Hand-over after my visit to a hot tub maker. They run their own hall, and their own fitters repair the machines. They drill and trim moulded shells, up to 2 m across, with hand routers. They want a covered six-axis robot arm to do it. We should plan for 120 a year.

What it has to do:
- Serve two fixtures on opposite sides. It needs at least 300° of swing, and half a turn within 4 s.
- Cut downward on a rim 1.2 m above the floor, with the wrist up to 2.7 m from the swing axis.
- Carry 150 kg at the tool flange anywhere in its reach, because other tools will follow. Their tools fit ISO 9409-1-125-6-M10.
- Drive their 12 mm cutters against 200 N of side force.
- Repeat a hole within 0.5 mm.

What it has to fit:
- Floor space is 1,300 by 1,100 mm, anchors included.
- Total mass is at most 1,800 kg, without the cabinet.
- Supply is three-phase 400 V, 12 kW, and dry air at 6 bar.
- The drive cabinet, fixtures and fence come separately.

The hall is full of abrasive acrylic and glass dust. It has to stay off the arm from foot to wrist. The cover must come off for washing without taking the arm apart.

Their fitters want to change any motor without parting the arm's links. They also want to free any one brake by hand while the drives are off, for when a cutter jams in a shell.

On our side we have turning, milling, grinding, sheet metal, welding, painting and assembly. Outside we can call on foundries, forges, moulders, gear cutters, heat treaters, textile and rubber shops, and the usual drive and automation suppliers.

The designer's answer:

**Where the wrist has to be**

With the tool pointing down, the cutter's tip hangs about 0.8 m below the wrist centre. A rim at 1.2 m therefore puts the wrist at 2.0 m. A gantry would need legs outside both fixtures, and the floor space rules that out. An arm can stand between them.

I take 320 mm from swing axis to shoulder, a 1,150 mm link and a 1,550 mm forearm, so the wrist reaches 3,020 mm. With its foot on the floor, this arm has its shoulder at 550 mm, 1.45 m below the wrist. It then reaches only √(2.70² − 1.45²) + 0.32 = 2.6 m. On a stand that puts the foot at 1,220 mm, the shoulder is at 1,770 mm and the reach at rim height is 3.01 m. The stand stays.

**Holding 150 kg at full stretch**

The payload alone asks 1,472 N × 2.92 m = 4.3 kNm of the shoulder. With the links I estimate 10.4 kNm. The largest reducer that suits the joint is rated at 5.5 kNm, so something must carry the rest.

A counterweight 0.6 m behind the shoulder would need 4,700 / (9.81 × 0.6) = 800 kg, which breaks the mass limit. I use a hydropneumatic cylinder, 63 mm bore and 28 mm rod, with two nitrogen accumulators. With the link level it pulls 2,501 mm² × 12.2 MPa = 30.5 kN on a 155 mm lever, which is 4.7 kNm.

**Three large drives, one motor**

Swing, shoulder and elbow each have the same 7.5 kW servo motor, so the fitters keep one spare for all three.

- Swing: pinion, centre wheel and hollow reducer give 58 × 90/26 = 201:1. The motor stands beside the axis, which leaves the middle free for cables. The rated 4,900 Nm takes 24 of the motor's 32 Nm. I estimate 3,300 kg m² at full stretch, so the arm reaches 110°/s in 1.3 s and makes half a turn in about 3 s.
- Shoulder: at its worst angle, about 110° forward, the drive holds an estimated 5.74 kNm. Through 221:1 that is 26 of the motor's 32 Nm. The motors cool less under the cloth, so their torque there must be worked out before release.
- Elbow: payload 1,472 N × 1.765 m = 2.6 kNm, plus about 1.5 kNm of forearm and wrist, against 5.5 kNm.

The elbow's top speed of 105°/s turns its motor at 3,870 rpm. At 88 V per 1,000 rpm that is 340 V, inside a 400 V supply.

The swing stop is a replaceable S355 post. The drive's peak torque strikes it with 12,250 / 0.276 = 44 kN, 50 mm above its foot, which gives 247 MPa. A harder crash should bend the post first; whether the castings stand that load is still to be calculated.

**A wrist with two motors behind the elbow**

Putting all three wrist motors at the wrist is simpler, but moving two 11 kg motors there adds about 0.3 kNm at elbow and shoulder. Motors 4 and 5 therefore sit behind the elbow and drive through shafts of 50 and 32 mm tube, one inside the other. A third shaft would fill the last bore. Motor 6 rides in the wrist instead, and its two cables run through a 20 mm tube in the middle, which is fixed to the wrist and rolls with it.

Bend and roll are rated at 1,000 Nm. For 150 kg this allows 1,000 / 1,472 = 0.68 m from the axis, or about 0.46 m in front of the flange, less a little for the wrist's own weight. Turn, at 550 Nm, allows 0.37 m off centre. The motors then give 7.3, 6.3 and 5.0 of their 11 Nm for roll, bend and turn. Mitre gears run in grease behind lip seals, and toothed belts link the parallel shafts.

**Links cast to stay stiff**

At 120 a year, sand casting makes these hollow, bossed shapes from one pattern each. Weldments would need many plates and stress relief before boring. Base, column, link arm and arm housing are ductile iron. The link arm has 14 mm walls. Even the full 10.4 kNm puts only about 26 MPa in its waist, so stiffness matters more than strength.

Forearm, fork and tilt housing are A356, because their mass hangs far out. The forearm is 140 mm across with 12 mm walls and sees about 3.1 kNm / 142,000 mm³ = 22 MPa. Castings carry 1.5° of draft and at least 3 mm of stock on most machined faces. Shafts are turned, with ground seats.

The stand is sawn 140 × 5 square tube, welded under a plate whose two seats are milled before welding. Short stitches keep them flat. Four foot plates take eight M20 anchors.

**A cover that no axis twists**

One sleeve from foot to wrist would be wrung by 340° of swing and 600° of roll. I part the cloth at those two axes:

- A fluted ruffle stays on the base and runs up to the sides of the connector housing. Over the housing the cloth would leave a 20 mm slot under the skirt, so a lip of 40 × 20 × 3 aluminium angle, rolled to the ruffle's curve and screwed down, closes the ring there.
- Skirt, hood and sleeve are one section. It turns with the column on its own hoop, about 10 mm outside the ruffle and overlapping it by 16 mm in height.
- A boot rolls with the wrist.

Gathers and tucks hold the length that shoulder, elbow and bend draw out. The two moving sections open along their inner seams on hook-and-loop tape. The sleeve has no vent: a 20 mm hole would let dust in, and its 3 cm² would add little to the 210 cm² or so through which the section breathes at its hoops.

**Cables, hoses and the cutting head**

Fifteen lines enter at the base, are held by six clamps, and twist freely in an 80 mm duct through the swing axis. Free loops serve shoulder and elbow. The three tool lines leave the sleeve in conduits with 900 mm of spare length, which a shock cord draws back.

A 12 mm cutter at 24,000 rpm runs at 15 m/s, so 200 N takes 3.0 kW. I buy a 4.5 kW air-cooled spindle with an ER32 collet. Dry air seals its nose and purges the distance sensor.

**Building and repairing it**

The stand is anchored and grouted first. Base, swing reducer and column are joined on a workshop stand, where the screws under the reducer can be reached, and lifted on by three M16 eyes on the column. Link arm, arm housing, forearm and balancer follow. The wrist is built on a bench with its long shafts and slides in from the front. The rear pulleys and belts and motors 4 and 5 are fitted behind it. Harness, cover and tool come last.

Motors 1 to 5 come off from outside. Motor 6 comes out under the wrist cover once both belts there are off. Six buttons behind a small screwed cover each free one brake from an outside 24 V supply.

**Check against the brief**

- Swing: met, 340°. Half a turn in 4 s: about 3 s calculated, to be tested with the draw capped at 12 kW.
- Reach at rim height: met, 3.01 m, and 2.76 m once the link arm is shortened.
- 150 kg anywhere: missed as a life rating. With the load centred at the flange, the shoulder holds 4% more than the reducer's rated torque at its worst angle; with the centre 0.46 m further out it is about 17%. That shortens the reducer's life. The link arm must lose 250 mm, which still leaves 2.76 m of reach at rim height and, with the elbow's 4.1 kNm unchanged, takes (10.4 − 4.1) × 250 / 1,150 × sin 110° = 1.29 kNm off the shoulder. It then holds 4.45 kNm, or 5.13 kNm with the load further out; that is only 7% below the rating on estimated weights, so the arm's parts must be weighed first. Its main bearing is also close to its limit, at an estimated 38 of 40 kN, and must be recalculated from those weights.
- Flange pattern and 12 mm cutters: met. Side force of 200 N: the power suffices, 3.0 of 4.5 kW; the spindle's bearings must be checked with its maker, and the cut tested.
- Holes within 0.5 mm: to be tested. Position is measured at the motors, so reducer play goes unseen. At 2.7 m, 0.5 mm is only 0.6 arc minutes of swing, so the reducers' play and the arm's give must be worked out first.
- Floor space: met, 1,170 by 950 mm.
- Mass: met by estimate, 1.6 t.
- 400 V: met. 12 kW: to be tested. The shoulder alone can draw 5,500 × 1.75 = 9.6 kW at its rated torque, the swing 4,900 × 1.92 = 9.4 kW and the elbow 5,500 × 1.83 = 10.1 kW, which is 29.1 kW together before losses, so fast moves and heavy cuts must not coincide. The controller in the separate cabinet must cap the total draw at 12 kW, which slows such a combined move to 12 / 29.1 = 41% of its speed.
- Dry air at 6 bar: not shown. The regulator covers 0.5 to 8 bar, but the valves' rating and the air used are still to be checked.
- Dust: to be tested. Over the connector housing the lip overlaps the skirt by 40 − 20 = 20 mm in height, against the ruffle's 16 mm. The cloth lengths are sums along the castings, and need a trial through every range.
- Cover off without dismantling the arm: met, but the hose holder must be unscrewed, and the tool hoses disconnected and drawn out of their eyelets.
- Motor change: met, with the arm propped, since each brake leaves with its motor. Single brake release: met, but a freed shoulder or elbow lets the arm fall. Drives that short a motor's windings while off must slow it to a creep, at a speed still to be calculated from the motors' data. A prop rated for 15 kN must come with the robot and stand under the front of the forearm; the whole arm and its payload weigh (1,090 + 150) × 9.81 = 12.2 kN. With a cutter jammed at a far rim the prop finds no floor, as the forearm's front is then up to 2.70 − 0.61 = 2.1 m from the swing axis, above the shell. A sling of the same rating must therefore come too, and hold the forearm from a hoist or fork-lift before a shoulder or elbow brake is freed there. A freed shoulder can also rise: with the link level, the forearm hanging and no payload, the arm asks about 6.3 − 1.47 × 1.15 = 4.6 kNm, against the balancer's 4.7. A strap must then hold it down. The model has neither these aids nor the shorter link arm yet, for which the cloth and the cable loops must be laid out anew. That and the creep speed also hold up its release.

Two more points stay open. The wrist reducers' ratings still need checking against a catalogue before release. The hoses also keep roll and turn from winding the same way by more than 300° together, a limit that the controller must be given.

design.py (build123d, millimetres) builds the pieces and their assembly, and ends with product, the parts list, where each made piece names the folder of its shop programs. Its other words: bodies: what moves as one, the first standing still; joins: how the copies of a body hold; joints: a tree, each at 0 in the pose drawn; loops: pins that close a linkage; couples: gears, screws, belts and cables; cables: drawn only; order: each copy with the way it comes from, and how far; show: about six seconds of the product at work; stands: false if it is held, hung or bolted down; mounted: what a wall, door or bench holds; slings: cloth or cord fast to two bodies; yearly: how many are made in a year; spec: the ratings, loads, sizes and flows of such a product; turn: leaves its place by turning; drives: what moves each axis; tools: tool points with their payload; tolerances: datums, sizes and fits that matter, by piece. Part 1 of 6:

FILE: design.py
"""Jacketed six-axis arm of 150 kg payload on a welded pedestal, with a spindle for drilling and trimming hot tub shells."""

import functools
import math
from bisect import bisect
from itertools import accumulate, groupby, repeat
from typing import NamedTuple

from build123d import *


X, Y, Z = Vector(1, 0, 0), Vector(0, 1, 0), Vector(0, 0, 1)
LOW = (Align.CENTER, Align.CENTER, Align.MIN)
HIGH = (Align.CENTER, Align.CENTER, Align.MAX)

# ---------------------------------------------------------------- axes
TABLE = 1220  # floor to the base's seats on the pedestal
SWING_X = 60  # axis 1 stands right of the pedestal's middle
SHOULDER_OUT, SHOULDER_UP = 320, 550
LINK = 1150  # axis 2 to axis 3
FOREARM, FOREARM_UP = 1550, 40  # axis 3 to the wrist centre
WRIST = 215  # wrist centre to the flange
HEADING = 165  # the arm's plane, from +x
HOME = 270  # the same at the zero of axis 1
LEAN = 25  # link arm, forward of upright
DROOP = 43  # forearm, below level
BEND = 90 - DROOP  # the flange faces down

# ---------------------------------------------------------------- shop standards
STOCK = 3  # on machined faces of castings
DRAFT = 1.5
SNUG = 0.01  # k5 seats under the bearings' inner rings
SHRUNK = 0.06  # interference of the balancer's pins, which go in cold
BOND = 0.03  # play of keyed hubs and outer rings, filled with retaining compound
SLIP = 0.04  # play of pilots, taken off the spigot
WIDE_SLIP = 0.2  # the same on axis 1, where the registers are too wide to be milled closer
GAP = 0.2  # on the diameter, between the parts of a bought unit
PITCH = {3: 0.5, 4: 0.7, 5: 0.8, 6: 1, 8: 1.25, 10: 1.5, 12: 1.75, 16: 2, 20: 2.5}
CLEAR = {3: 3.4, 4: 4.5, 5: 5.5, 6: 6.6, 8: 9, 10: 11, 12: 13.5, 16: 17.5, 20: 22}
HEAD = {3: (5.5, 2.5), 4: (7, 3), 5: (8.5, 4), 6: (10, 5), 8: (13, 6), 10: (16, 8), 12: (18, 10), 16: (24, 14), 20: (30, 17)}  # ISO 4762: across, key
SINK = {4: 8, 6: 11, 8: 15, 10: 18, 12: 20, 16: 26, 20: 33}  # counterbores
PLUG = (12, 1.5)  # thread of the lubricant plugs, DIN 908
GAUGE = 8  # each axis has two reamed holes, which a gauge pin or a two-pin gauge enters at its zero
CARRIER_DOWEL = (8, 20)  # clocks a link on its reducer
SET_SCREW = (4, 8)  # ISO 4026, on the key of a hub
SUNK_SCREW = (6, 20, 13.44, 4)  # ISO 10642: thread, length, head, key
WASHERS = {  # hardened, under the heads that bear on slots or clamp aluminium: bore, outside, thickness, standard
    "Slot washer M6": (6.4, 17, 3, "DIN 6340"), "Slot washer M8": (8.4, 23, 4, "DIN 6340"),
    "Hard washer M8": (8.4, 16, 1.6, "ISO 7089, 380 HV"), "Hard washer M10": (10.5, 20, 2, "ISO 7089, 380 HV"), "Hard washer M12": (13, 24, 3, "EN 14399-6")}
EYE_BOLTS = {16: (38, 30), 20: (50, 34)}  # lifting eyes DIN 580, screwed in only to lift: spot face, depth of thread


class Key(NamedTuple):
    width: float
    height: float
    length: float
    sunk: float  # into the shaft
    hub: float  # depth of the hub's keyway


KEYS = {22: Key(6, 6, 20, 3.5, 2.8), 35: Key(10, 8, 48, 5, 3.3),  # by the shaft's diameter: DIN 6885-1
        30: Key(8, 5, 20, 3.1, 2), 45: Key(14, 6, 22, 4, 2.1)}  # DIN 6885-3, the low form, on hollow shafts
LONG_KEY = KEYS[45]._replace(length=70)  # it slides in the input of reducer 4, in MoS2 paste: 12 MPa on its flank at the peak torque


def plane(point, axis, toward=None):
    """The plane through a point and square to an axis."""
    return Plane(point, x_dir=toward or (Y if abs(Vector(axis).X) > 0.9 else X), z_dir=axis)


def at(point, axis=Z, toward=None):
    return plane(point, axis, toward).location


def circle(centre, axis, d, count, start=None):
    """A bolt circle; it starts half a step round unless told otherwise."""
    start = 180 / count if start is None else start
    return [plane(centre, axis).from_local_coords(Vector(d / 2, 0).rotate(Axis.Z, start + 360 * k / count)) for k in range(count)]


def grid(centre, axis, us, vs):
    return [plane(centre, axis).from_local_coords((u, v)) for u in us for v in vs]


class Facing(NamedTuple):
    """A flat that runs out on all sides. The axis of every feature points out of the metal."""
    at: tuple
    axis: Vector
    size: tuple
    over: float = STOCK


class Seat(NamedTuple):
    """A round seat, sunk by depth under `at`. over: stock above it; cored: the hole that is there already."""
    at: tuple
    axis: Vector
    d: float
    depth: float = 0
    over: float = 0
    cored: float = 0
    lead: float = 0


class LeadIn(NamedTuple):
    """The chamfer at the far end of a bore."""
    at: tuple
    axis: Vector
    d: float
    size: float


class Ring(NamedTuple):
    """A flat between two diameters, with the spigot that it leaves standing."""
    at: tuple
    axis: Vector
    d: float
    outside: float
    over: float
    lead: tuple = None  # the spigot's height and its chamfer


class Pocket(NamedTuple):
    at: tuple
    axis: Vector
    size: tuple
    r: float
    depth: float = 0
    over: float = 0


class Holes(NamedTuple):
    """kind: drill, ream or tap (depth is then the thread's); head: counterbore, across and deep."""
    points: list
    axis: Vector
    d: float
    depth: float
    kind: str = "drill"
    through: bool = False
    head: tuple = None
    over: float = 0
    fine: float = 0

    @property
    def pitch(self):
        return self.fine or PITCH[self.d]


def tapped(points, axis, m, depth, through=False, **more):
    return Holes(points, axis, m, depth, "tap", through, **more)


def cleared(points, axis, m, depth, sunk=0, **more):
    return Holes(points, axis, CLEAR[m], depth, "drill", True, (SINK[m], sunk) if sunk else None, **more)


def reamed(points, axis, d, depth, through=False):
    return Holes(points, axis, d, depth, "ream", through)


def plug_holes(points, axis, wall):
    return tapped(points, axis, PLUG[0], wall, True, fine=PLUG[1])


def lifting(points, axis, m, over, wall=0):
    """Spot faces and threads for lifting eyes; wall: where they go through."""
    spot_face, deep = EYE_BOLTS[m]
    return [*[Seat(p, axis, spot_face, 0, over) for p in points], tapped(points, axis, m, wall or deep, bool(wall))]


def register(point, axis, d, depth, cored=0, lead=1):
    """The H7 seat of a pilot."""
    return Seat(point, axis, d, depth, cored=cored, lead=lead)


def pilot(f):
    """The drilled hole under a tap or reamer: across and deep."""
    if f.kind == "tap":
        return round(f.d - f.pitch + 0.01, 1), f.depth + 3 * f.pitch
    return round(f.d - (0.5 if f.d > 13 else 0.2), 1), f.depth + 0.6


def cut(*features):
    """Takes machined features out of the part that is being built."""
    for f in features:
        if isinstance(f, Holes):
            with Locations(*[at(p, f.axis) for p in f.points]):
                Cylinder(f.d / 2, f.depth + 3 * f.through, align=HIGH, mode=Mode.SUBTRACT)
                if f.kind != "drill" and not f.through:
                    Cylinder(pilot(f)[0] / 2, pilot(f)[1], align=HIGH, mode=Mode.SUBTRACT)
                if f.head:
                    Cylinder(f.head[0] / 2, f.head[1], align=HIGH, mode=Mode.SUBTRACT)
                if f.over:
                    Cylinder((f.head[0] if f.head else f.d) / 2, f.over, align=LOW, mode=Mode.SUBTRACT)
        elif isinstance(f, Facing):
            with Locations(at(f.at, f.axis)):
                Box(*f.size, f.over + 10, align=LOW, mode=Mode.SUBTRACT)
        elif isinstance(f, LeadIn):
            spin([(0, -f.size - 1), (f.d - 2, -f.size - 1), (f.d + 2 * f.size + 2, 1), (0, 1)], plane(f.at, f.axis), Mode.SUBTRACT)
        elif isinstance(f, Ring):
            top = [(f.d, f.lead[0] - f.lead[1]), (f.d - 2 * f.lead[1] - 1, f.lead[0] + 0.5), (f.d - 2 * f.lead[1] - 1, f.over)] if f.lead else [(f.d, f.over)]
            spin([(f.outside + 2, f.over), (f.outside + 2, 0), (f.d, 0), *top], plane(f.at, f.axis), Mode.SUBTRACT)
        elif isinstance(f, Pocket):
            with BuildSketch(plane(f.at, f.axis).offset(-f.depth)) as outline:
                SlotOverall(max(f.size), min(f.size), rotation=90 * (f.size[1] > f.size[0])) if 2 * f.r == min(f.size) else RectangleRounded(*f.size, f.r)
            extrude(outline.sketch, f.depth + f.over + 1, mode=Mode.SUBTRACT)
        else:
            mouth = [(f.d, -f.lead), (f.d + 2 * f.lead + 1, 0.5)] if f.lead else [(f.d, f.over + 1)]
            spin([(0, -f.depth), (f.d, -f.depth), *mouth, (0, mouth[-1][1])], plane(f.at, f.axis), Mode.SUBTRACT)


def spin(corners, on=Plane.XY, mode=Mode.ADD):
    """A body of revolution from corners (diameter, height)."""
    with BuildSketch(Plane(on.origin, x_dir=on.x_dir, z_dir=-on.y_dir)) as half:
        Polygon(*[(d / 2, z) for d, z in corners], align=None)
    revolve(half.sketch, Axis(on.origin, on.z_dir), mode=mode)


def steps(start, *lands, inside=False, lead=0.5):
    """The line of a turned piece from lands (diameter, where it ends), with a lead-in on each outside edge."""
    line, way, z0 = [], 1 if inside else -1, start
    for k, (d, z1) in enumerate(lands):
        edge = [not 0 <= j < len(lands) or way * (lands[j][0] - d) > 2 * lead + 0.5 for j in (k - 1, k + 1)]
        ramp = [0 <= j < len(lands) and 0.1 < way * (d - lands[j][0]) < 0.5 for j in (k - 1, k + 1)]
        line += [(d + 2 * way * lead, z0), (d, z0 + lead)] if edge[0] and d else [(d, z0 + ramp[0])]
        line += [(d, z1 - lead), (d + 2 * way * lead, z1)] if edge[1] and d else [(d, z1 - ramp[1])]
        z0 = z1
    return line


class Turned(NamedTuple):
    outside: list
    inside: list = None


def turn(shape):
    spin(shape.outside + (shape.inside or [(0, shape.outside[0][1]), (0, shape.outside[-1][1])])[::-1])


def keyway(bore, z0=-300, z1=300, play=0):
    with Locations((0, 0, z0)):
        Box(bore / 2 + KEYS[bore].hub, KEYS[bore].width + play, z1 - z0, align=(Align.MIN, Align.CENTER, Align.MIN), mode=Mode.SUBTRACT)


def key_seat(d, z, over=0, size=None):
    size = size or KEYS[d]
    return Pocket((d / 2, 0, z), X, (size.width, size.length), size.width / 2, size.sunk, over)


def key_top(d):
    return d / 2 + KEYS[d].height - KEYS[d].sunk


def belted(*circles):
    """The outline that a belt would take round circles (u, v, radius), given anticlockwise; one of negative radius runs on its back."""
    ways = [math.atan2(b[1] - a[1], b[0] - a[0]) - math.acos((a[2] - b[2]) / math.dist(a[:2], b[:2])) for a, b in zip(circles, circles[1:] + circles[:1])]
    on = lambda c, way: (c[0] + c[2] * math.cos(way), c[1] + c[2] * math.sin(way))
    with BuildSketch() as outline:
        with BuildLine():
            for c, after, w0, w1 in zip(circles, circles[1:] + circles[:1], ways[-1:] + ways[:-1], ways):
                ThreePointArc(on(c, w0), on(c, w0 + (w1 - w0) % math.tau / 2 - math.pi * (c[2] < 0)), on(c, w1))
                Line(on(c, w1), on(after, w1))
        make_face()
    return outline.sketch


def drawn(outline, y0, y1, parting=0, edge=0):
    """A side outline (x, z) drawn from the parting to y0 and y1, with draft and rounded outer edges."""
    with BuildPart() as block:
        for y in {y0, y1} - {parting}:
            extrude(Plane.XZ.offset(-parting) * outline, abs(y - parting), dir=Y * math.copysign(1, y - parting), taper=DRAFT)
        if edge:
            fillet([e for f in block.faces().filter_by(Axis.Y) if abs(f.center().Y - parting) > 1 for e in f.edges()], edge)
    return block.part


def drafted(height):
    return height * math.tan(math.radians(DRAFT))


def slab(axis, low, high, pull):
    """The room between two heights along an axis at the parting, thinner by the draft on both sides of it."""
    lean = drafted(300)
    with BuildPart() as room:
        with BuildSketch(Plane((0, 0, 0), x_dir=pull, z_dir=pull.cross(axis))):
            Polygon((0, low), (300, low + lean), (300, high - lean), (0, high), (-300, high - lean), (-300, low + lean), align=None)
        extrude(amount=800, both=True)
    return room.part


def drum(axis, d, low, high, pull):
    """A cast cylinder that lies in the parting, with draft on its ends."""
    with BuildPart() as round_:
        with Locations(at(axis * low, axis)):
            Cylinder(d / 2, high - low, align=LOW)
        add(slab(axis, low, high, pull), mode=Mode.INTERSECT)
    return round_.part


def bent(line, thickness, radius, width):
    """Sheet that follows a centre line (x, y), centred on z = 0."""
    with BuildSketch(Plane.XY.offset(-width / 2)) as section:
        with BuildLine():
            FilletPolyline(*line, radius=radius + thickness / 2)
        trace(line_width=thickness)
    extrude(section.sketch, width, dir=Z)


# ---------------------------------------------------------------- pedestal
TUBE, TUBE_WALL, TUBE_R = 140, 5, 10
STAND_W, STAND_D = 1030, 850
TOP, TOP_STOCK, TOP_LIP = 28, 2, 15  # the top is machined on its own, and then welded on with short stitches, which leave it flat
TOE = 80  # the floor rails run past the front legs
CAP = 5
LUG, LUG_T, ANCHOR, ANCHOR_X = (280, 140), 20, 22, 105  # a foot plate under each leg, with an M20 anchor on either side; levelled on shims and grouted
LEG_X, LEG_Y = (STAND_W - TUBE) / 2, (STAND_D - TUBE) / 2
RAIL_Z = (LUG_T + TUBE / 2, 610, TABLE - TOP - TUBE / 2)
TUBES = {"leg": TABLE - TOP - TUBE - LUG_T, "floor_rail": STAND_D + TOE, "side_rail": STAND_D - 2 * TUBE, "cross_rail": STAND_W - 2 * TUBE}
VENT, LEG_VENT = 6, (10, 90)  # a leg's is on its outside: across, below its top
RAIL_THREADS = tapped([(-TUBE / 2, 20, z) for z in (80, 355, 545)], -X, 8, TUBE_WALL, True)  # in the left rail at half height, for the screws that take the cell's cable clips


def make_tube(name, *holes):
    with BuildPart() as tube:
        with BuildSketch():
            RectangleRounded(TUBE, TUBE, TUBE_R)
            RectangleRounded(TUBE - 2 * TUBE_WALL, TUBE - 2 * TUBE_WALL, TUBE_R - TUBE_WALL, mode=Mode.SUBTRACT)
        extrude(amount=TUBES[name])
        cut(tube_vent(name), *holes)
    return tube.part


def tube_vent(name):
    d, below = LEG_VENT if name == "leg" else (VENT, TUBES[name] / 2)
    return Holes([(0, TUBE / 2, TUBES[name] - below)], Y, d, TUBE_WALL, through=True)  # lets the air out in welding


def make_end_cap():
    with BuildPart() as cap:
        with BuildSketch():
            RectangleRounded(TUBE - 4, TUBE - 4, TUBE_R - 2)
        extrude(amount=CAP)
    return cap.part


def make_anchor_lug():
    with BuildPart() as lug:
        with BuildSketch():
            RectangleRounded(*LUG, 8)
            with Locations((-ANCHOR_X, 0), (ANCHOR_X, 0)):
                Circle(ANCHOR / 2, mode=Mode.SUBTRACT)
        extrude(amount=LUG_T)
    return lug.part


# ---------------------------------------------------------------- bought units: the output face is z = 0, the body lies below
# Their flanges, and the screws that pass into a gear room, are sealed with liquid gasket; all screws are of class 12.9, and thread-locked
class Motor(NamedTuple):
    flange: float
    plate: float
    pilot: float
    bolts: float
    m: int
    body: float
    brake: tuple
    encoder: tuple
    shaft: tuple
    journal: float  # under the seal; its end is the shoulder for the hub
    end_thread: int
    plug: float


BIG = Motor(180, 20, 114.3, 200, 12, 200, (150, 55), (110, 45), (35, 60), 40, 12, 26)
SMALL = Motor(130, 12, 110, 145, 8, 135, (110, 40), (90, 30), (22, 63), 28, 6, 20)
PILOT_H, JOURNAL_H, PLUG_OUT, SIGNAL_PLUG = 3, 4, 30, 16
LIP = 2  # by which a seal's free lip is smaller than its shaft


def motor_length(m):
    return m.body + m.brake[1] + m.encoder[1]


def motor_plugs(m):
    """Mouths of the plugs for power and brake, and for the encoder."""
    return Vector(m.flange / 2 - 3 + PLUG_OUT, 0, m.plug - m.body), Vector(m.encoder[0] / 2 + PLUG_OUT, 0, m.encoder[1] / 2 - motor_length(m))


def motor_holes(m):
    return cleared(circle((0, 0, -m.plate), -Z, m.bolts, 4), -Z, m.m, m.plate)


def make_stator(m):
    with BuildPart() as stator:
        Box(m.flange, m.flange, m.plate, align=HIGH)
        Cylinder(m.bolts / 2 + 1.4 * m.m, m.plate, align=HIGH, mode=Mode.INTERSECT)
        with BuildSketch():
            RegularPolygon(m.flange / 2 - 3, 8, major_radius=False, rotation=22.5)
        extrude(amount=-m.body)
        Cylinder((m.pilot - SLIP) / 2, PILOT_H, align=LOW)
        with Locations(at(motor_plugs(m)[0], X)):
            Cylinder(m.plug / 2, PLUG_OUT + 2, align=HIGH)
        bore, drum = m.journal + GAP, 0.55 * m.flange + 1
        spin([(0, 5), (bore + 17, 5), (bore + 17, -7), (bore, -7), (bore, -30), (drum, -30), (drum, 20 - m.body), (bore, 20 - m.body), (bore, -m.body), (0, -m.body)], mode=Mode.SUBTRACT)
        cut(motor_holes(m))
    return stator.part


def end_thread(m):
    return tapped([(0, 0, m.shaft[1])], Z, m.end_thread, 2 * m.end_thread + 4)


def make_rotor(m):
    (d, end), drum, tail = m.shaft, 0.55 * m.flange, 12 - motor_length(m)
    with BuildPart() as rotor:
        turn(Turned(steps(tail, (12, -m.body - 8), (m.journal, 20.1 - m.body), (drum, -30.1), (m.journal, JOURNAL_H), (d - BOND, end))))
        with Locations((0, 0, 10)):
            Box(key_top(d), KEYS[d].width - SLIP, end - 12, align=(Align.MIN, Align.CENTER, Align.MIN))
        cut(end_thread(m))
    return rotor.part


def make_brake(m):
    d, z0, z1 = m.brake[0], -m.body - m.brake[1], -m.body
    with BuildPart() as brake:
        spin([(14, z0), (d - 6, z0), (d, z0 + 3), (d, z1), (m.journal + 2, z1), (m.journal + 2, z1 - 10), (14, z1 - 10)])
    return brake.part


def make_encoder(m):
    d, z0, z1 = m.encoder[0], -motor_length(m), -m.body - m.brake[1]
    with BuildPart() as encoder:
        spin([(0, z0), (d - 10, z0), (d, z0 + 5), (d, z1), (14, z1), (14, z0 + 10), (0, z0 + 10)])
        with Locations(at(motor_plugs(m)[1], X)):
            Cylinder(SIGNAL_PLUG / 2, PLUG_OUT + 3, align=HIGH)
    return encoder.part


def make_lip_seal(bore, outside, width):
    with BuildPart() as seal:
        spin([(bore - LIP, 0), (bore - LIP, 0.5), (bore + 5, width), (outside, width), (outside, 0), (outside - 3, 0), (outside - 3, width - 2), (bore + 7, width - 2), (bore + 3, 0)])
    return seal.part


def make_slim_seal(bore, outside, width):
    with BuildPart() as seal:
        spin([(bore - 0.6, 0), (bore - 0.6, 0.5), (bore + 1.5, width), (outside, width), (outside, 0), (outside - 2, 0), (outside - 2, width - 1.5), (bore + 2.5, width - 1.5), (bore + 1.5, 0)])
    return seal.part


class Reducer(NamedTuple):
    length: float
    carrier: float
    case: list  # lands from the rear: diameter, where it ends
    flange: tuple  # from, to
    case_ring: tuple  # bolt circle, count, thread, tapped?
    carrier_ring: tuple  # the same; not tapped: the screws go through from the rear
    spigot: tuple
    bore: list  # of the carrier, as lands
    shaft: Turned  # the input


PINION_TEETH, WHEEL_TEETH, MODULE = 26, 90, 2.5
DUCT = (90, 80)  # cable duct through axis 1
WHEEL_BORE, WHEEL_UP, WHEEL_BOLTS = 104, 12, 128
SWING = Reducer(125, 380, [(400, -92), (410 - WIDE_SLIP, -70), (476, -40), (410, -12)], (-70, -40), (444, 16, 12, False), (330, 10, 16, False), None,
                [(DUCT[0] + GAP, -101), (150 + GAP, 0)], Turned(steps(-100, (150, WHEEL_UP), (WHEEL_BORE - SLIP, WHEEL_UP + 8)), steps(-100, (96, WHEEL_UP + 8), inside=True)))
# The input of a main reducer is a sun pinion without a bearing of its own: the motor's shaft carries it between the planet gears.
# It is keyed and bonded there, and a draw screw pulls the floor of its bore onto the shaft's end.
MOTOR_BACK, SUN_Z = 165, (-157, -25)  # a main reducer's output face to its motor's flange; the pinion's ends
SUN_FLOOR = BIG.shaft[1] - MOTOR_BACK
SUN_SCREW = cleared([(0, 0, SUN_Z[1])], Z, BIG.end_thread, SUN_Z[1] - SUN_FLOOR, 40)
MAIN = Reducer(125, 260, [(284, -82), (300 - SLIP, -60), (370, -30), (300, -6)], (-60, -30), (335, 16, 12, True), (180, 12, 16, False), (120, 5),
               [(56 + 2 * GAP, SUN_Z[1] + 1), (0, 0)], Turned(steps(SUN_Z[0], (56, SUN_Z[1])), steps(SUN_Z[0], (BIG.shaft[0], SUN_FLOOR), (0, SUN_Z[1]), inside=True)))
BEND_SEAL, BEND_SEAL_Z = (35, 62, 7), -4  # in the hollow of reducer 4's carrier, against a shoulder: it closes the gear room of axis 5 round the bend shaft
ROLL = Reducer(70, 140, [(156, -52), (166 - SLIP, -37), (204, -22), (166, -3)], (-37, -22), (186, 12, 8, True), (108, 12, 10, False), (72, 5),
               [(62 + GAP, -45), (70 + GAP, -25), (62 + GAP, -6.5), (56, BEND_SEAL_Z), (BEND_SEAL[1], 5)], Turned(steps(-125, (62, -44.95), (70, -25.05), (62, -7)), steps(-125, (45, -7), inside=True)))
PITCH_UNIT = Reducer(70, 140, [(200, -57), (166 - SLIP, -3)], (-70, -57), (184, 12, 8, False), (108, 12, 10, False), (72, 5),
                     [*ROLL.bore[:2], (62 + GAP, 5)], Turned(steps(-70, (62, -44.95), (70, -25.05), (62, -4)), steps(-70, (45, -4), inside=True)))
TURN = Reducer(72, 128, [(138, -55), (146 - SLIP, -40), (175, -28), (146, -3)], (-40, -28), (161, 12, 6, False), (102, 12, 8, True), (80, 3),
               [(44 + GAP, -22), (0, 0)], Turned(steps(-72, (44, -22.5)), steps(-72, (26, -50), (22, -22.5), inside=True)))
RATIO = {"swing": 58, "main": 221, "roll": 100, "bend": 85, "turn": 81}


def case_holes(r):
    d, count, m, is_tapped = r.case_ring
    return (tapped if is_tapped else cleared)(circle((0, 0, r.flange[1]), Z, d, count), Z, m, r.flange[1] - r.flange[0], **({"through": True} if is_tapped else {}))


def carrier_holes(r):
    d, count, m, is_tapped = r.carrier_ring
    if is_tapped:
        return tapped(circle((0, 0, 0), Z, d, count), Z, m, 18)
    return cleared(circle((0, 0, -r.length), -Z, d, count), -Z, m, r.length, max(m + 1, 15))


def carrier_dowel(r):
    return reamed([(r.carrier_ring[0] / 2, 0, 0)], Z, CARRIER_DOWEL[0], CARRIER_DOWEL[1] / 2 + 1)


def on_carrier(r, point, axis, toward, depth):
    """The threads and the dowel hole of the casting that a reducer's carrier turns."""
    d, count, m, _ = r.carrier_ring
    return [tapped(circle(point, axis, d, count), axis, m, depth), carrier_dowel(r)._replace(points=[Vector(point) + toward * d / 2], axis=axis)]


# Grease is pumped into reducer 1 here, down a gallery to its lower bearing, until the old grease has left by the column's plug.
GREASE_PORT = tapped([(-SWING.case[2][0] / 2, 0, sum(SWING.flange) / 2)], -X, PLUG[0], 14, fine=PLUG[1])
GALLERY, CASE_SEAL_W = 5, 7


def races(r):
    """Where the two angular contact bearings lie in a reducer: bore, outside, from, to."""
    wide = round(r.length / 7)
    return [(r.carrier - wide, r.carrier + 4, z, z + wide) for z in (r.case[-1][1] - 10 - wide, (10 if r is SWING else 6) - r.length)]


def case_seals(r):
    """Reducer 1 stands upright over the dry base, and has a second lip seal below."""
    return [Pos(0, 0, r.case[-1][1])] + [at((0, 0, -r.length), -Z)] * (r is SWING)


def make_case(r):
    with BuildPart() as case:
        turn(Turned(steps(-r.length, *r.case), [(r.carrier + GAP, -r.length), (r.carrier + GAP, r.case[-1][1])]))
        for _, d, z0, z1 in races(r):
            spin([(0, z0), (d, z0), (d, z1), (0, z1)], mode=Mode.SUBTRACT)
        with Locations(*case_seals(r)):
            Cylinder(r.carrier / 2 + 5, CASE_SEAL_W, align=HIGH, mode=Mode.SUBTRACT)
        cut(case_holes(r))
        if r is SWING:
            mouth = Vector(GREASE_PORT.points[0])
            knee = Vector(-r.carrier / 2 - 12, 0, mouth.Z)
            down = knee - Vector(-r.carrier / 2, 0, races(r)[1][3])
            cut(GREASE_PORT, Holes([mouth], -X, GALLERY + 1, knee.X - mouth.X + 4), Holes([knee], down.normalized(), GALLERY, down.length))
    return case.part


def make_carrier(r):
    spigot = [(r.spigot[0] - SLIP, r.spigot[1])] if r.spigot else []
    top = r.spigot[1] if r.spigot else 0
    with BuildPart() as carrier:
        turn(Turned(steps(-r.length, (r.carrier - (WIDE_SLIP if r is SWING else SLIP), 0), *spigot), steps(-r.length, *r.bore[:-1], (r.bore[-1][0], top), inside=True)))
        for d, _, z0, z1 in races(r):
            spin([(d - GAP, z0 - 0.05), (r.carrier + 1, z0 - 0.05), (r.carrier + 1, z1 + 0.05), (d - GAP, z1 + 0.05)], mode=Mode.SUBTRACT)
        cut(carrier_holes(r), carrier_dowel(r))
    return carrier.part


def make_main_bearing(r):
    d0, d1, z0, z1 = races(r)[0]
    with BuildPart() as race:
        spin([(d0, 0), (d1, 0), (d1, z1 - z0), (d0, z1 - z0)])
    return race.part


def make_case_seal(r):
    with BuildPart() as seal:
        spin([(r.carrier + 1, -CASE_SEAL_W), (r.carrier + 10, -CASE_SEAL_W), (r.carrier + 10, 0), (r.carrier + 4, 0), (r.carrier - 0.7 * LIP, -5), (r.carrier - 0.7 * LIP, -5.5)])
    return seal.part


INPUT_THREADS = tapped(circle((0, 0, WHEEL_UP), Z, WHEEL_BOLTS, 6), Z, 8, 18)


def make_input(r):
    with BuildPart() as crank:
        turn(r.shaft)
        if r is SWING:
            cut(INPUT_THREADS)
        elif r is MAIN:
            keyway(BIG.shaft[0], z1=SUN_FLOOR)
            cut(SUN_SCREW)
        else:
            keyway(r.shaft.inside[-2][0])
    return crank.part


def make_bearing_ring(size, outer):
    bore, outside, width = size
    split, crest = (bore + part * (outside - bore) for part in (0.32, 0.7))
    d0, d1, play = (split + SLIP, outside, SLIP) if outer else (bore, split, 0)
    with BuildPart() as ring_:
        turn(Turned(steps(0, (d1, width), lead=0.3), steps(0, (d0, width), inside=True, lead=0.5)))
        if bore >= 30:
            spin([(d, width / 2 + side * (width / 4 + play)) for d, side in ((split - 1, -1), (crest + 5 * play, -1), (crest + 5 * play, 1), (split - 1, 1))], mode=Mode.SUBTRACT if outer else Mode.ADD)
    return ring_.part


B6002, B6005, B6009, B6010, B6306, B6805, B6906 = (15, 32, 9), (25, 47, 12), (45, 75, 16), (50, 80, 16), (30, 72, 19), (25, 37, 7), (30, 47, 9)


def make_screw(m, length):
    """ISO 4762."""
    head, key = HEAD[m]
    with BuildPart() as screw:
        spin([(0, -length), (m - 1.2, -length), (m, 0.6 - length), (m, 0), (head, 0), (head, 0.9 * m), (head - 0.18 * m, m), (0, m)])
        with BuildSketch(Plane.XY.offset(m)):
            RegularPolygon(key / 2, 6, major_radius=False)
        extrude(amount=-0.55 * m, mode=Mode.SUBTRACT)
    return screw.part


def make_sunk_screw():
    """ISO 10642."""
    m, length, head, key = SUNK_SCREW
    with BuildPart() as screw:
        spin([(0, -length), (m - 1.2, -length), (m, 0.6 - length), (m, (m - head) / 2), (head, 0), (0, 0)])
        with BuildSketch():
            RegularPolygon(key / 2, 6, major_radius=False)
        extrude(amount=-0.44 * m, mode=Mode.SUBTRACT)
    return screw.part


def make_round(*lands, bore=0, start=0, lead=0.5):
    """Small round standard parts: dowels, washers, buffers, plugs."""
    with BuildPart() as part:
        turn(Turned(steps(start, *lands, lead=lead), [(bore, start), (bore, lands[-1][1])]))
    return part.part


def make_washer(name):
    bore, outside, thickness, _ = WASHERS[name]
    return make_round((outside, thickness), bore=bore, lead=0)


def make_o_ring(bore, cord):
    with BuildPart() as ring_:
        Torus((bore + cord) / 2, cord / 2)
    return ring_.part


def make_nut(bore, flats, height):
    with BuildPart() as nut:
        with BuildSketch():
            RegularPolygon(flats / 2, 6, major_radius=False)
            Circle(bore / 2, mode=Mode.SUBTRACT)
        extrude(amount=height)
    return nut.part


def make_oil_plug():
    """DIN 908 with its sealing ring."""
    with BuildPart() as plug:
        turn(Turned(steps(-12, (12, 0), (17, 4.5))))
        with BuildSketch(Plane.XY.offset(4.5)):
            RegularPolygon(3, 6, major_radius=False)
        extrude(amount=-7, mode=Mode.SUBTRACT)
    return plug.part


def make_key(size):
    with BuildPart() as key:
        with BuildSketch():
            SlotOverall(size.length - 0.1, size.width - SLIP, rotation=90)
        extrude(amount=size.height)
    return key.part


def make_set_screw():
    """ISO 4026."""
    m, length = SET_SCREW
    with BuildPart() as screw:
        spin([(0, -length), (2.5, -length), (m, 0.75 - length), (m, 0), (0, 0)])
        with BuildSketch():
            RegularPolygon(1, 6, major_radius=False)
        extrude(amount=-2.5, mode=Mode.SUBTRACT)
    return screw.part


def make_breather():
    with BuildPart() as breather:
        turn(Turned(steps(-12, (PLUG[0], 8), (18, 22))))
        with BuildSketch():
            RegularPolygon(9.5, 6, major_radius=False)
        extrude(amount=8)
        cut(Holes([(0, 0, -12)], -Z, 4, 28))
    return breather.part


def make_diamond_pin(size, shank):
    """Its head is relieved along x, toward the round dowel or spigot, so that it only clocks the piece."""
    d, length = size
    with BuildPart() as pin:
        turn(Turned(steps(0, (shank, length / 2 - 1), (round(shank) - 1, length / 2), size, lead=d / 10)))
        with BuildSketch(Plane.XY.offset(length / 2)):
            Circle(d)
            Polygon((0.4 * d, 0), (0, 0.65 * d), (-0.4 * d, 0), (0, -0.65 * d), align=None, mode=Mode.SUBTRACT)
        extrude(amount=length, mode=Mode.SUBTRACT)
    return pin.part


# ---------------------------------------------------------------- harness clamps and stop buffers
CLAMP, CLAMP_T, CLAMP_W, CLAMP_SPAN = (100, 37), 2, 25, 134
INSERT_LIP = 3
SQUEEZE = 1.5  # by which the bridge presses its slit rubber insert onto the cables
LANES = {  # each cable's diameter and its place in a clamp, across and up
    "swing power": (14, -40, -8.5), "swing encoder": (6, -27, 8.5), "shoulder power": (14, -40, 8.5), "shoulder encoder": (6, -18, 8.5),
    "elbow power": (14, 40, 8.5), "elbow encoder": (6, 27.5, 8.5), "roll power": (10, 7, -8.5), "roll encoder": (6, 19, 8.5),
    "bend power": (10, -23, -8.5), "bend encoder": (6, 10.5, 8.5), "turn power": (10, -8, -8.5), "turn encoder": (6, 2, 8.5),
    "spindle power": (14, 40, -8.5), "air": (10, 23, -8.5), "tool signal": (8, -8, 8.5),
}
RISER_T, RISER_W, RISER_FOOT, RISER_UP = 5, 50, 65, 170  # the bracket that holds a clamp above the column
BUFFER = (50, 15)
RANGES = {"swing": (-170, 170), "shoulder": (-65, 140), "elbow": (-115, 70), "roll": (-300, 300), "bend": (-130, 130), "turn": (-300, 300)}
OVERRUN = 2  # degrees from the controller's limit to the buffer


def clamp_line():
    (w, h), t = CLAMP, CLAMP_T / 2
    half = [(CLAMP_SPAN / 2 + 12, t), (w / 2 + t, t), (w / 2 + t, h + t)]
    return [(-x, y) for x, y in half] + half[::-1]


CLAMP_HOLES = cleared(grid((0, CLAMP_T, 0), Y, (-CLAMP_SPAN / 2, CLAMP_SPAN / 2), (0,)), Y, 6, CLAMP_T)


def clamp_threads(on, depth, through=True):
    """on: the clamp's plane, with z along the cables and y up from its seat."""
    return tapped([on.origin + on.x_dir * side * CLAMP_SPAN / 2 for side in (-1, 1)], on.y_dir, 6, depth, through)


def make_bent(line, thickness, radius, width, *holes):
    with BuildPart() as piece:
        bent(line, thickness, radius, width)
        cut(*holes)
    return piece.part


def make_harness_clamp():
    return make_bent(clamp_line(), CLAMP_T, CLAMP_T, CLAMP_W, CLAMP_HOLES)


def make_clamp_insert():
    """As it sits, squeezed. Lips at its corners reach round the legs of the bridge."""
    with BuildPart() as insert:
        with BuildSketch():
            RectangleRounded(*CLAMP, CLAMP_T + 0.5, align=(Align.CENTER, Align.MIN))
            for d, u, v in LANES.values():
                with Locations((u, CLAMP[1] / 2 + v)):
                    Circle(d / 2, mode=Mode.SUBTRACT)
        extrude(amount=CLAMP_W / 2 + INSERT_LIP, both=True)
        with Locations(*[(x * (CLAMP[0] + INSERT_LIP) / 2, CLAMP[1] / 2, z * (CLAMP_W + INSERT_LIP) / 2) for x in (-1, 1) for z in (-1, 1)]):
            Box(INSERT_LIP, CLAMP[1] - 10, INSERT_LIP)
    return insert.part


RISER_LINE = [(RISER_FOOT, RISER_T / 2), (-RISER_T / 2, RISER_T / 2), (-RISER_T / 2, RISER_UP + CLAMP_SPAN / 2 + 13)]
RISER_CLAMP = plane((0, RISER_UP, 0), -Z, Y)
UPSIDE_DOWN = Pos(0, CLAMP[1]) * Rot(0, 0, 180)  # the insert on a bracket, so that the harness runs on without a twist
RISER_HOLES = cleared([(x, RISER_T, z) for x, z in ((50, -13), (50, 13))], Y, 8, RISER_T)
RISER_THREADS = clamp_threads(RISER_CLAMP, RISER_T)


def make_harness_bracket():
    return make_bent(RISER_LINE, RISER_T, RISER_T, RISER_W, RISER_HOLES, RISER_THREADS)


def strikers(axis, post, reach, thick):
    """Outlines of the two lugs that the buffers of a post meet just past the ends of an axis's range.
    post: its middle and its thickness across, at zero; reach: the lugs' inner and outer end along x."""
    outlines = []
    for limit, side in zip(RANGES[axis], (1, -1)):
        with BuildSketch() as lug:
            with Locations(Rot(0, 0, side * OVERRUN - limit) * Pos(sum(reach) / 2, post[0] + side * (post[1] / 2 + BUFFER[1] + thick / 2))):
                RectangleRounded(reach[1] - reach[0], thick, 8)
        outlines.append(lug.sketch)
    return outlines


# ---------------------------------------------------------------- base
FOOT, FOOT_H, FOOT_R = (580, 630), 45, 30
RELIEF, RELIEF_H = 340, 6  # between the corner pads
DRUM, DRUM_H = 504, 130
SWING_FACE = DRUM_H - SWING.flange[0]
BASE_ROOM = 404
BOX_W, BOX_Y = 310, 320  # connector housing at the rear
WINDOW, WINDOW_Z = (274, 88), 66
SHELF_Y, SHELF_Z = 174, WINDOW_Z - WINDOW[1] / 2  # the window's floor runs on under the reducer, and carries a clamp
BASE_CLAMP = plane((0, SHELF_Y + CLAMP_W / 2, SHELF_Z), -Y, X)
STOP_Y, STOP_SIZE, STOP_FOOT, STOP_SCREWS = -276, (30, 60, 118), (110, 40), ((-40, 40), (-16, 16))  # stop of axis 1: its post and its foot
SHEAR_DOWEL = (20, 50)
SWING_GAUGE = Vector(-258, -88, 0)  # on the column; at zero it stands over the connector housing
FOOT_POINTS = [(sx * x, sy * y, FOOT_H) for x, y in ((245, 215), (185, 275)) for sx in (1, -1) for sy in (1, -1)]
DOWEL, DIAMOND_SHANK, DOWEL_POINTS = (16, 45), 12, [(240, 270, 0), (-240, -270, 0)]
PANEL, PANEL_T = (306, 118), 3
PANEL_POINTS = grid((0, BOX_Y, WINDOW_Z), Y, (-144, 0, 144), (-52, 52))
# The upright is cast on an ear of the foot, and its gusset runs into the connector housing; the floor cables are strapped to it through the opening.
FOOT_EAR = [(-280, 180), (-364, 275), (-364, 372), (-296, 372), (-252, BOX_Y - 1), (-150, BOX_Y - 1), (-100, 290), (-100, 180)]
UPRIGHT_Y, UPRIGHT_T, UPRIGHT_H = 306, 24, 220
UPRIGHT = [(-354, FOOT_H - 5), (-340, UPRIGHT_H), (-294, UPRIGHT_H), (-280, 165), (-195, 112), (-150, 112), (-150, FOOT_H - 5)]
UPRIGHT_RIB = (30, (368, 345))  # along its left edge: thickness at its foot; how far back it runs there and at its top
UPRIGHT_OPENING, OPENING_AT = (28, 22), Vector(-309, UPRIGHT_Y, FOOT_H + 11)
EARTH_SCREW = Vector(-90, 400, 0)  # the pedestal's earth
DUST_LIP, DUST_LIP_T, DUST_LIP_ARC = (310, 20, 40), 3, 66  # a rolled angle on the connector housing, where the jacket's ruffle parts: outer radius, foot, height
DUST_LIP_HOLES = cleared([Vector(0, 298.5, DUST_LIP_T).rotate(Axis.Z, angle) for angle in (-18, 18)], Z, 5, DUST_LIP_T)

FOOT_HOLES = cleared(FOOT_POINTS, Z, 20, FOOT_H, 21)
BASE_CLAMPING = cleared(grid((0, 0, FOOT_H), Z, (-274, 274), (-100, 0, 100)), Z, 6, FOOT_H - RELIEF_H)  # holds it on the gantry's table
BASE_EYES = lifting(grid((0, 0, FOOT_H - 2), Z, (-255, 255), (-140, 140)), Z, 20, 2, FOOT_H - 2 - RELIEF_H)  # four slings lift the whole arm, folded; two eyes alone bear it
BASE_UNDER = [*[Facing((x, y, 0), -Z, size) for x, y, size in ((0, -244, (FOOT[0], 156)), (-40, 274, (FOOT[0] + 80, 208)))], *[Seat(p, -Z, DOWEL[0], 24, lead=0.5) for p in DOWEL_POINTS]]
BASE_TOP = [
    Pocket((0, STOP_Y + 8, DRUM_H), Z, (STOP_FOOT[0] + 32, 108), 12, 0, 7), Pocket((0, BOX_Y - 54, DRUM_H), Z, (BOX_W + 18, 150), 12, 0, STOCK), Seat((0, 0, DRUM_H), Z, DRUM + 4, 0, STOCK, BASE_ROOM),
    register((0, 0, DRUM_H), Z, 410, 24, BASE_ROOM),
    tapped(circle((0, 0, DRUM_H), Z, SWING.case_ring[0], 16), Z, 12, 28),
    tapped(grid((0, STOP_Y, DRUM_H), Z, *STOP_SCREWS), Z, 12, 24), reamed([(0, STOP_Y, DRUM_H)], Z, SHEAR_DOWEL[0], SHEAR_DOWEL[1] / 2 + 1),
    reamed([SWING_GAUGE.rotate(Axis.Z, HOME) + Z * DRUM_H], Z, GAUGE, 10),
    tapped([p + Z * (DRUM_H - DUST_LIP_T) for p in DUST_LIP_HOLES.points], Z, 5, 12),
    FOOT_HOLES, *BASE_EYES,
]
BASE_REAR = [Facing((0, BOX_Y, WINDOW_Z), Y, (BOX_W + 10, 160)), tapped(PANEL_POINTS, Y, 5, 12)]
BASE_SHELF = clamp_threads(BASE_CLAMP, SHELF_Z - RELIEF_H)


def upright():
    (thick, backs), (foot_x, foot_z) = UPRIGHT_RIB, UPRIGHT[0]
    with BuildPart() as web:
        with BuildSketch(Plane.XY.offset(foot_z)):
            with Locations((OPENING_AT.X, UPRIGHT_Y)):
                Rectangle(FOOT[0], UPRIGHT_T)
        extrude(amount=UPRIGHT_H, taper=DRAFT)
        with BuildSketch(Plane.XZ) as outline:
            Polygon(*UPRIGHT[::-1], align=None)
            fillet([v for v in outline.vertices() if v.Y > FOOT_H and -300 < v.X < -BOX_W / 2], 8)
        extrude(amount=-FOOT[1], mode=Mode.INTERSECT)
        for (x, z), back in zip(UPRIGHT, backs):
            less = drafted(z - foot_z)
            with BuildSketch(Plane.XY.offset(z + 2)):
                with Locations((x - 1, back)):
                    RectangleRounded(thick - less - (x - foot_x), back - UPRIGHT_Y + UPRIGHT_T / 2 - less + 6, 3, align=(Align.MIN, Align.MAX))
        loft()
    return web.part


def base_outside():
    """Parted at the relief."""
    parting = Plane.XY.offset(RELIEF_H)
    with BuildSketch(parting) as foot:
        RectangleRounded(*FOOT, FOOT_R)
        Polygon(*FOOT_EAR[::-1], align=None)
        fillet([v for v in foot.vertices() if v.X < -200 and v.Y > 0], 12)
    with BuildSketch(parting) as bosses:
        with Locations((0, BOX_Y + STOCK + 2.5)):
            RectangleRounded(BOX_W + 8, 150, 6, align=(Align.CENTER, Align.MAX))
        with Locations((0, STOP_Y + 10)):
            RectangleRounded(STOP_FOOT[0] + 20, 92, 10)
    with BuildSketch(parting) as pads:
        add([foot.sketch_local, bosses.sketch_local])
        Rectangle(FOOT[0] + 20, RELIEF, mode=Mode.SUBTRACT)
        with Locations((0, -FOOT[1] / 2)):
            Rectangle(RELIEF - 40, FOOT[1], mode=Mode.SUBTRACT)
    with BuildPart() as base:
        extrude(foot.sketch, FOOT_H - RELIEF_H, taper=DRAFT)
        fillet(base.faces().sort_by(Axis.Z)[-1].edges(), 4)
        spin([(0, RELIEF_H), (DRUM + 18, RELIEF_H), (DRUM + 18, FOOT_H), (DRUM + 4, FOOT_H + 10), (DRUM, DRUM_H + STOCK), (0, DRUM_H + STOCK)])
        extrude(bosses.sketch, DRUM_H + STOCK - RELIEF_H, taper=DRAFT)
        extrude(pads.sketch, -RELIEF_H - STOCK)
        add(upright())
    return base.part


def base_core():
    with BuildPart() as core:
        spin([(0, -40), (BASE_ROOM, -40), (BASE_ROOM, DRUM_H + 40), (0, DRUM_H + 40)])
        with BuildSketch(plane((0, 0, WINDOW_Z), Y)):
            RectangleRounded(*WINDOW, 12)
        extrude(amount=BOX_Y + 50)
        with Locations((0, SHELF_Y, RELIEF_H)):
            Box(BASE_ROOM, 100, SHELF_Z - RELIEF_H, align=(Align.CENTER, Align.MIN, Align.MIN), mode=Mode.SUBTRACT)
        with BuildSketch(plane((0, STOP_Y - 12, 56), Y)):
            RectangleRounded(STOP_FOOT[0] - 26, 64, 12)
        extrude(amount=110)
        spin([(BASE_ROOM + 60, DRUM_H - 40), (BASE_ROOM + 60, DRUM_H + 1), (BASE_ROOM, DRUM_H + 1), (BASE_ROOM, DRUM_H - 40)], mode=Mode.SUBTRACT)
        with BuildSketch(plane(OPENING_AT, Y)):
            Rectangle(*UPRIGHT_OPENING)
        extrude(amount=UPRIGHT_T / 2 + 2, both=True)
    return core.part


def machined(outside, core, *setups):
    """A casting: its outside less its core, with the features of each set-up cut."""
    with BuildPart() as casting:
        add(outside)
        add(core, mode=Mode.SUBTRACT)
        for features in setups:
            cut(*features)
    return casting.part


def make_base():
    return machined(base_outside(), base_core(), [BASE_CLAMPING], BASE_UNDER, BASE_TOP, BASE_REAR, [BASE_SHELF])


def make_dust_lip():
    """Its middle lies toward +y."""
    r, foot, high = DUST_LIP
    with BuildPart() as lip:
        with BuildSketch(Plane.XZ.rotated((0, 0, 90 - DUST_LIP_ARC / 2))):
            with Locations((r - foot, 0)):
                Rectangle(foot, DUST_LIP_T, align=Align.MIN)
            with Locations((r - DUST_LIP_T, 0)):
                Rectangle(DUST_LIP_T, high, align=Align.MIN)
        revolve(axis=Axis.Z, revolution_arc=DUST_LIP_ARC)
        cut(DUST_LIP_HOLES)
    return lip.part


TOP_SEATS = [Pocket((SWING_X + x, y, TOP), Z, size, 12, 0, TOP_STOCK) for x, y, size in ((0, -242, (FOOT[0] + 10, 156)), (-40, 290, (FOOT[0] + 90, 250)))]
TOP_CLAMPING = cleared(grid((SWING_X, 0, TOP + TOP_STOCK), Z, (-250, 250), (-120, 120)), Z, 6, TOP + TOP_STOCK)  # holds it under the gantry
TOP_HOLES = [
    tapped([(x + SWING_X, y, TOP) for x, y, _ in FOOT_POINTS], Z, 20, TOP, True),
    *[Holes([(x + SWING_X, y, TOP)], Z, d, TOP, "ream", True) for (x, y, _), d in zip(DOWEL_POINTS, (DOWEL[0], DIAMOND_SHANK))],
    tapped([(EARTH_SCREW.X + SWING_X, EARTH_SCREW.Y, TOP)], Z, 6, 15),
]


def top_plate_outline():
    with BuildSketch() as outline:
        RectangleRounded(STAND_W + 2 * TOP_LIP, STAND_D + 2 * TOP_LIP, 10)
    return outline.sketch


def make_top_plate():
    with BuildPart() as plate:
        extrude(top_plate_outline(), TOP + TOP_STOCK)
        chamfer(plate.edges().filter_by(Plane.XY), 0.4)
        cut(TOP_CLAMPING, *TOP_SEATS, *TOP_HOLES)
    return plate.part


# Axis 1: the buffers bear the drive's peak torque; in a crash at speed the soft steel post bends, and the block is replaced.
BUFFER_AT = (0, 90)
STOP_SHOULDERS = [Facing((side * STOP_SIZE[0] / 2, 0, STOP_FOOT[1] + 40), X * side, (80, 80), (STOP_FOOT[0] - STOP_SIZE[0]) / 2) for side in (-1, 1)]

STOP_HOLES = cleared(grid((0, 0, STOP_FOOT[1]), Z, *STOP_SCREWS), Z, 12, STOP_FOOT[1])
BUFFER_HOLES = tapped([(STOP_SIZE[0] / 2, *BUFFER_AT)], X, 10, STOP_SIZE[0], True)
STOP_DOWEL = reamed([(0, 0, 0)], -Z, SHEAR_DOWEL[0], SHEAR_DOWEL[1] / 2 + 1)


def make_stop_block():
    with BuildPart() as block:
        Box(STOP_FOOT[0], *STOP_SIZE[1:], align=LOW)
        cut(*STOP_SHOULDERS, STOP_HOLES, BUFFER_HOLES, STOP_DOWEL)
    return block.part


# The connector panel and the board behind it: x across, y up, z outward
class Bulkhead(NamedTuple):
    """A rectangular heavy-duty socket to EN 175301-801, with its cut-out and its four M4 holes."""
    place: Location
    opening: tuple
    holes: tuple
    use: str


BULKHEADS = {
    "Power": Bulkhead(Pos(-51, -21), (112, 35), (130, 32), "size 24B with modules: 9 x 70 A and 10 x 25 A at 690 V, 17 x 10 A for the brakes, and earth"),
    "Tool": Bulkhead(Pos(54, 0) * Rot(0, 0, 90), (65, 35), (83, 32), "size 10B with modules: 3 x 40 A at 690 V, 12 x 10 A for signals, 2 x air, and earth"),
}
BULKHEAD_T = 5
SIGNAL_SOCKET, CELL_HOLDER, CELL_IN = (106, -17, 32), (115, 24, 20), 42  # x, y, thread
SOCKETS = {"Signal": Pos(*SIGNAL_SOCKET[:2])} | {name: b.place for name, b in BULKHEADS.items()}
EARTH_STUD, EARTH_NUT = (88, 24), (6, 10, 5.2)
BOARD, BOARD_T, BOARD_AT, BOARD_BACK, BOARD_HOLE = (160, 34), 1.6, Pos(-49, 20), 13, 3.2
BUTTON_Y, BUTTON_PITCH, BUTTON_HOLE = 3, 20, 7.2  # this and what follows: from the board's middle
BUTTONS = [((k - 2.5) * BUTTON_PITCH, BUTTON_Y) for k in range(6)]
STANDOFFS, STANDOFF_D = [(x, 0) for x in (-75, 75)], 4.2
PLUG_Y, INLET_X, INLET_Y, PLUG_H = -10, -64, 2, 7  # plugs on the back of the board
BUTTON_PINS, PIN_HOLE = (-2.5, 2.5), 1.3
SOCKET_IN, SOCKET_THREAD, RING_NUT = 35, 14, 6
BUTTON_COVER = (140, 25, 12)  # the release buttons are reached only when it is unscrewed
BUTTON_ROOM = Pocket((0, 0, 0), -Z, (118, 17), 6.5, 9)
BUTTON_COVER_HOLES = cleared([(x, 0, BUTTON_COVER[2]) for x in (-64, 64)], Z, 4, BUTTON_COVER[2])
BUTTON_COVER_AT = BOARD_AT * Pos(0, BUTTON_Y)


def bulkhead_holes(b):
    return cleared(grid((0, 0, BULKHEAD_T), Z, *[(-span / 2, span / 2) for span in b.holes]), Z, 4, BULKHEAD_T)


PANEL_THREADS = tapped([(place * Pos(x, y, PANEL_T)).position for place, holes in (*((b.place, bulkhead_holes(b)) for b in BULKHEADS.values()), (BUTTON_COVER_AT, BUTTON_COVER_HOLES)) for x, y, _ in holes.points], Z, 4, PANEL_T, True)


def panel_outline():
    with BuildSketch() as outline:
        RectangleRounded(*PANEL, 5)
        for x, y, d in [*((x, y, d + 0.4) for x, y, d in (SIGNAL_SOCKET, CELL_HOLDER)), (*EARTH_STUD, CLEAR[6]), *((p.X, p.Z - WINDOW_Z, CLEAR[5]) for p in PANEL_POINTS)]:
            with Locations((x, y)):
                Circle(d / 2, mode=Mode.SUBTRACT)
        for points, d in ((BUTTONS, BUTTON_HOLE), (STANDOFFS, STANDOFF_D)):
            with Locations(BOARD_AT), Locations(*points):
                Circle(d / 2, mode=Mode.SUBTRACT)
        for b in BULKHEADS.values():
            with Locations(b.place):
                RectangleRounded(*b.opening, 2, mode=Mode.SUBTRACT)
    return outline.sketch


def make_flat(outline, thickness):
    with BuildPart() as flat:
        extrude(outline, thickness)
    return flat.part


def make_connector_panel():
    with BuildPart() as panel:
        extrude(panel_outline(), PANEL_T)
        cut(PANEL_THREADS)
    return panel.part


def make_button_cover():
    with BuildPart() as cover:
        Box(*BUTTON_COVER, align=LOW)
        cut(BUTTON_ROOM, BUTTON_COVER_HOLES)
    return cover.part


def make_bulkhead(name):
    """Flange and collar outside, with two locking pegs on each long side; the modules stand inside."""
    b = BULKHEADS[name]
    long, wide = b.opening
    with BuildPart() as socket:
        for size, r, height in (((b.holes[0] + 10, wide + 8), 4, BULKHEAD_T), ((long + 6, wide + 6), 5, 29), ((long - 1, wide - 1), 2, -SOCKET_IN)):
            with BuildSketch():
                RectangleRounded(*size, r)
            extrude(amount=height)
        with Locations(*[at((side * long / 3, 0, 17), Y) for side in (-1, 1)]):
            Cylinder(3, wide + 14)
        cut(Pocket((0, 0, 29), Z, b.opening, 2, 18), bulkhead_holes(b))
        with Locations((0, 0, 11)), GridLocations(14.7, 1, int(long / 18), 1):
            Box(13.5, wide - 3, 16, align=LOW)
    return socket.part


def make_socket(d):
    """Round keyed panel socket: flange outside, thread and contacts inside."""
    with BuildPart() as socket:
        turn(Turned(steps(-SOCKET_IN, (d - 5, -SOCKET_THREAD), (d, 0), (d + 9, 3), (d, 22))))
        cut(Seat((0, 0, 22), Z, d - 6, 14))
        with Locations((0, d / 2 - 3, 8)):
            Box(3, 3, 14, align=LOW)
    return socket.part


def make_ring_nut(d):
    return make_nut(d, d + 6, RING_NUT)


def make_cell_holder():
    """Its cap is outside, so that the cell is changed with the panel in place."""
    d = CELL_HOLDER[2]
    return make_round((d - 2, -SOCKET_THREAD), (d, 0), (d + 6, 3), (d + 2, 20), start=-CELL_IN)


def make_button():
    with BuildPart() as button:
        turn(Turned(steps(-PANEL_T - BOARD_BACK, (9.5, -PANEL_T - 0.5), (6.8, 2), (4, 7), lead=0.2)))
        with Locations(*[(x, 0, -PANEL_T - BOARD_BACK) for x in BUTTON_PINS]):
            Cylinder(PIN_HOLE / 2 - 0.05, 3.5, align=HIGH)
    return button.part


def make_brake_board():
    with BuildPart() as board:
        with BuildSketch():
            Rectangle(*BOARD)
            with Locations(*STANDOFFS):
                Circle(BOARD_HOLE / 2, mode=Mode.SUBTRACT)
            with Locations(*[(x + pin, y) for x, y in BUTTONS for pin in BUTTON_PINS]):
                Circle(PIN_HOLE / 2, mode=Mode.SUBTRACT)
        extrude(amount=BOARD_T)
    return board.part


# ---------------------------------------------------------------- column: x forward, y along axis 2
TURNTABLE, TURNTABLE_Z = 400, (SWING_FACE - 8, 296)
DECK = 286  # seat of motor 1
GEAR_ROOM, GEAR_ROOF = 296, 254
MOTOR1_X = -MODULE * (WHEEL_TEETH + PINION_TEETH) / 2
GEAR_Z, GEAR_W = SWING_FACE + WHEEL_UP, 25
TAIL = [(-396, 0), (-392, -72), (-90, -176), (40, -176), (40, 192), (-150, 208), (-346, 208), (-392, 72)]  # shelf for accumulators and balancer
HUB_R, HUB_Y = 195, (-70, 80)
SHOULDER_Y = HUB_Y[1] - MAIN.flange[0]
MOTOR2_Y, MOTOR2_WALL = SHOULDER_Y - MOTOR_BACK, 26
SKIRT_PAD_Y = MOTOR2_Y - motor_length(BIG)
MAIN_ROOM, MOTOR_SEAT, MOTOR_CORE = 294, 250, 106
PINION_HOLE, PINION_CORE = 78, 70
LINK_Y = (160, 278)
PIVOT_BLOCK, PIVOT_BOSS = (140, 120, 90), (86, 18)
PIVOT = Vector(-275, 225, DECK + PIVOT_BLOCK[2] / 2)  # the balancer's rear pin
PIVOT_FOOT = Vector(PIVOT.X, PIVOT.Y - PIVOT_BLOCK[1] / 2, DECK)
PIVOT_HOLES = cleared(grid((0, 0, PIVOT_BLOCK[2]), Z, (-50, 50), (-44, 22)), Z, 16, PIVOT_BLOCK[2])
PIVOT_DOWELS = reamed(grid((0, 0, PIVOT_BLOCK[2]), Z, (-50, 50), (-11,)), Z, SHEAR_DOWEL[0], PIVOT_BLOCK[2], True)  # they take the balancer's pull
PIVOT_DOWEL_ZONE = 0.02  # position of their holes in block and column, so that both round dowels go in
PIN_D, PIN_IN = 50, 60
STOP_LUG = (24, 304)  # width, reach
CLAMP_LUG = (36, 20)  # ears that hold a casting on the table
ACCUMULATOR_X, VALVE_BLOCK = -316, (110, 110, 50)
PLUG_R = 108  # oil plugs beside the motors
SHOULDER = Vector(SHOULDER_OUT, 0, SHOULDER_UP)
LINK_POST, LINK_POST_Y = (40, 60, 222), 98  # the post on the link arm that carries the buffers of axis 2: across, high, up from the axis; its end
EAR, EAR_Y = 46, 148  # the two ears of the column that they meet
RISERS = [plane((-50, 110, DECK), X, Y), plane((-26, -112, DECK), -Y, X)]  # the brackets for the arm's cables, and for those of motors 1 and 2
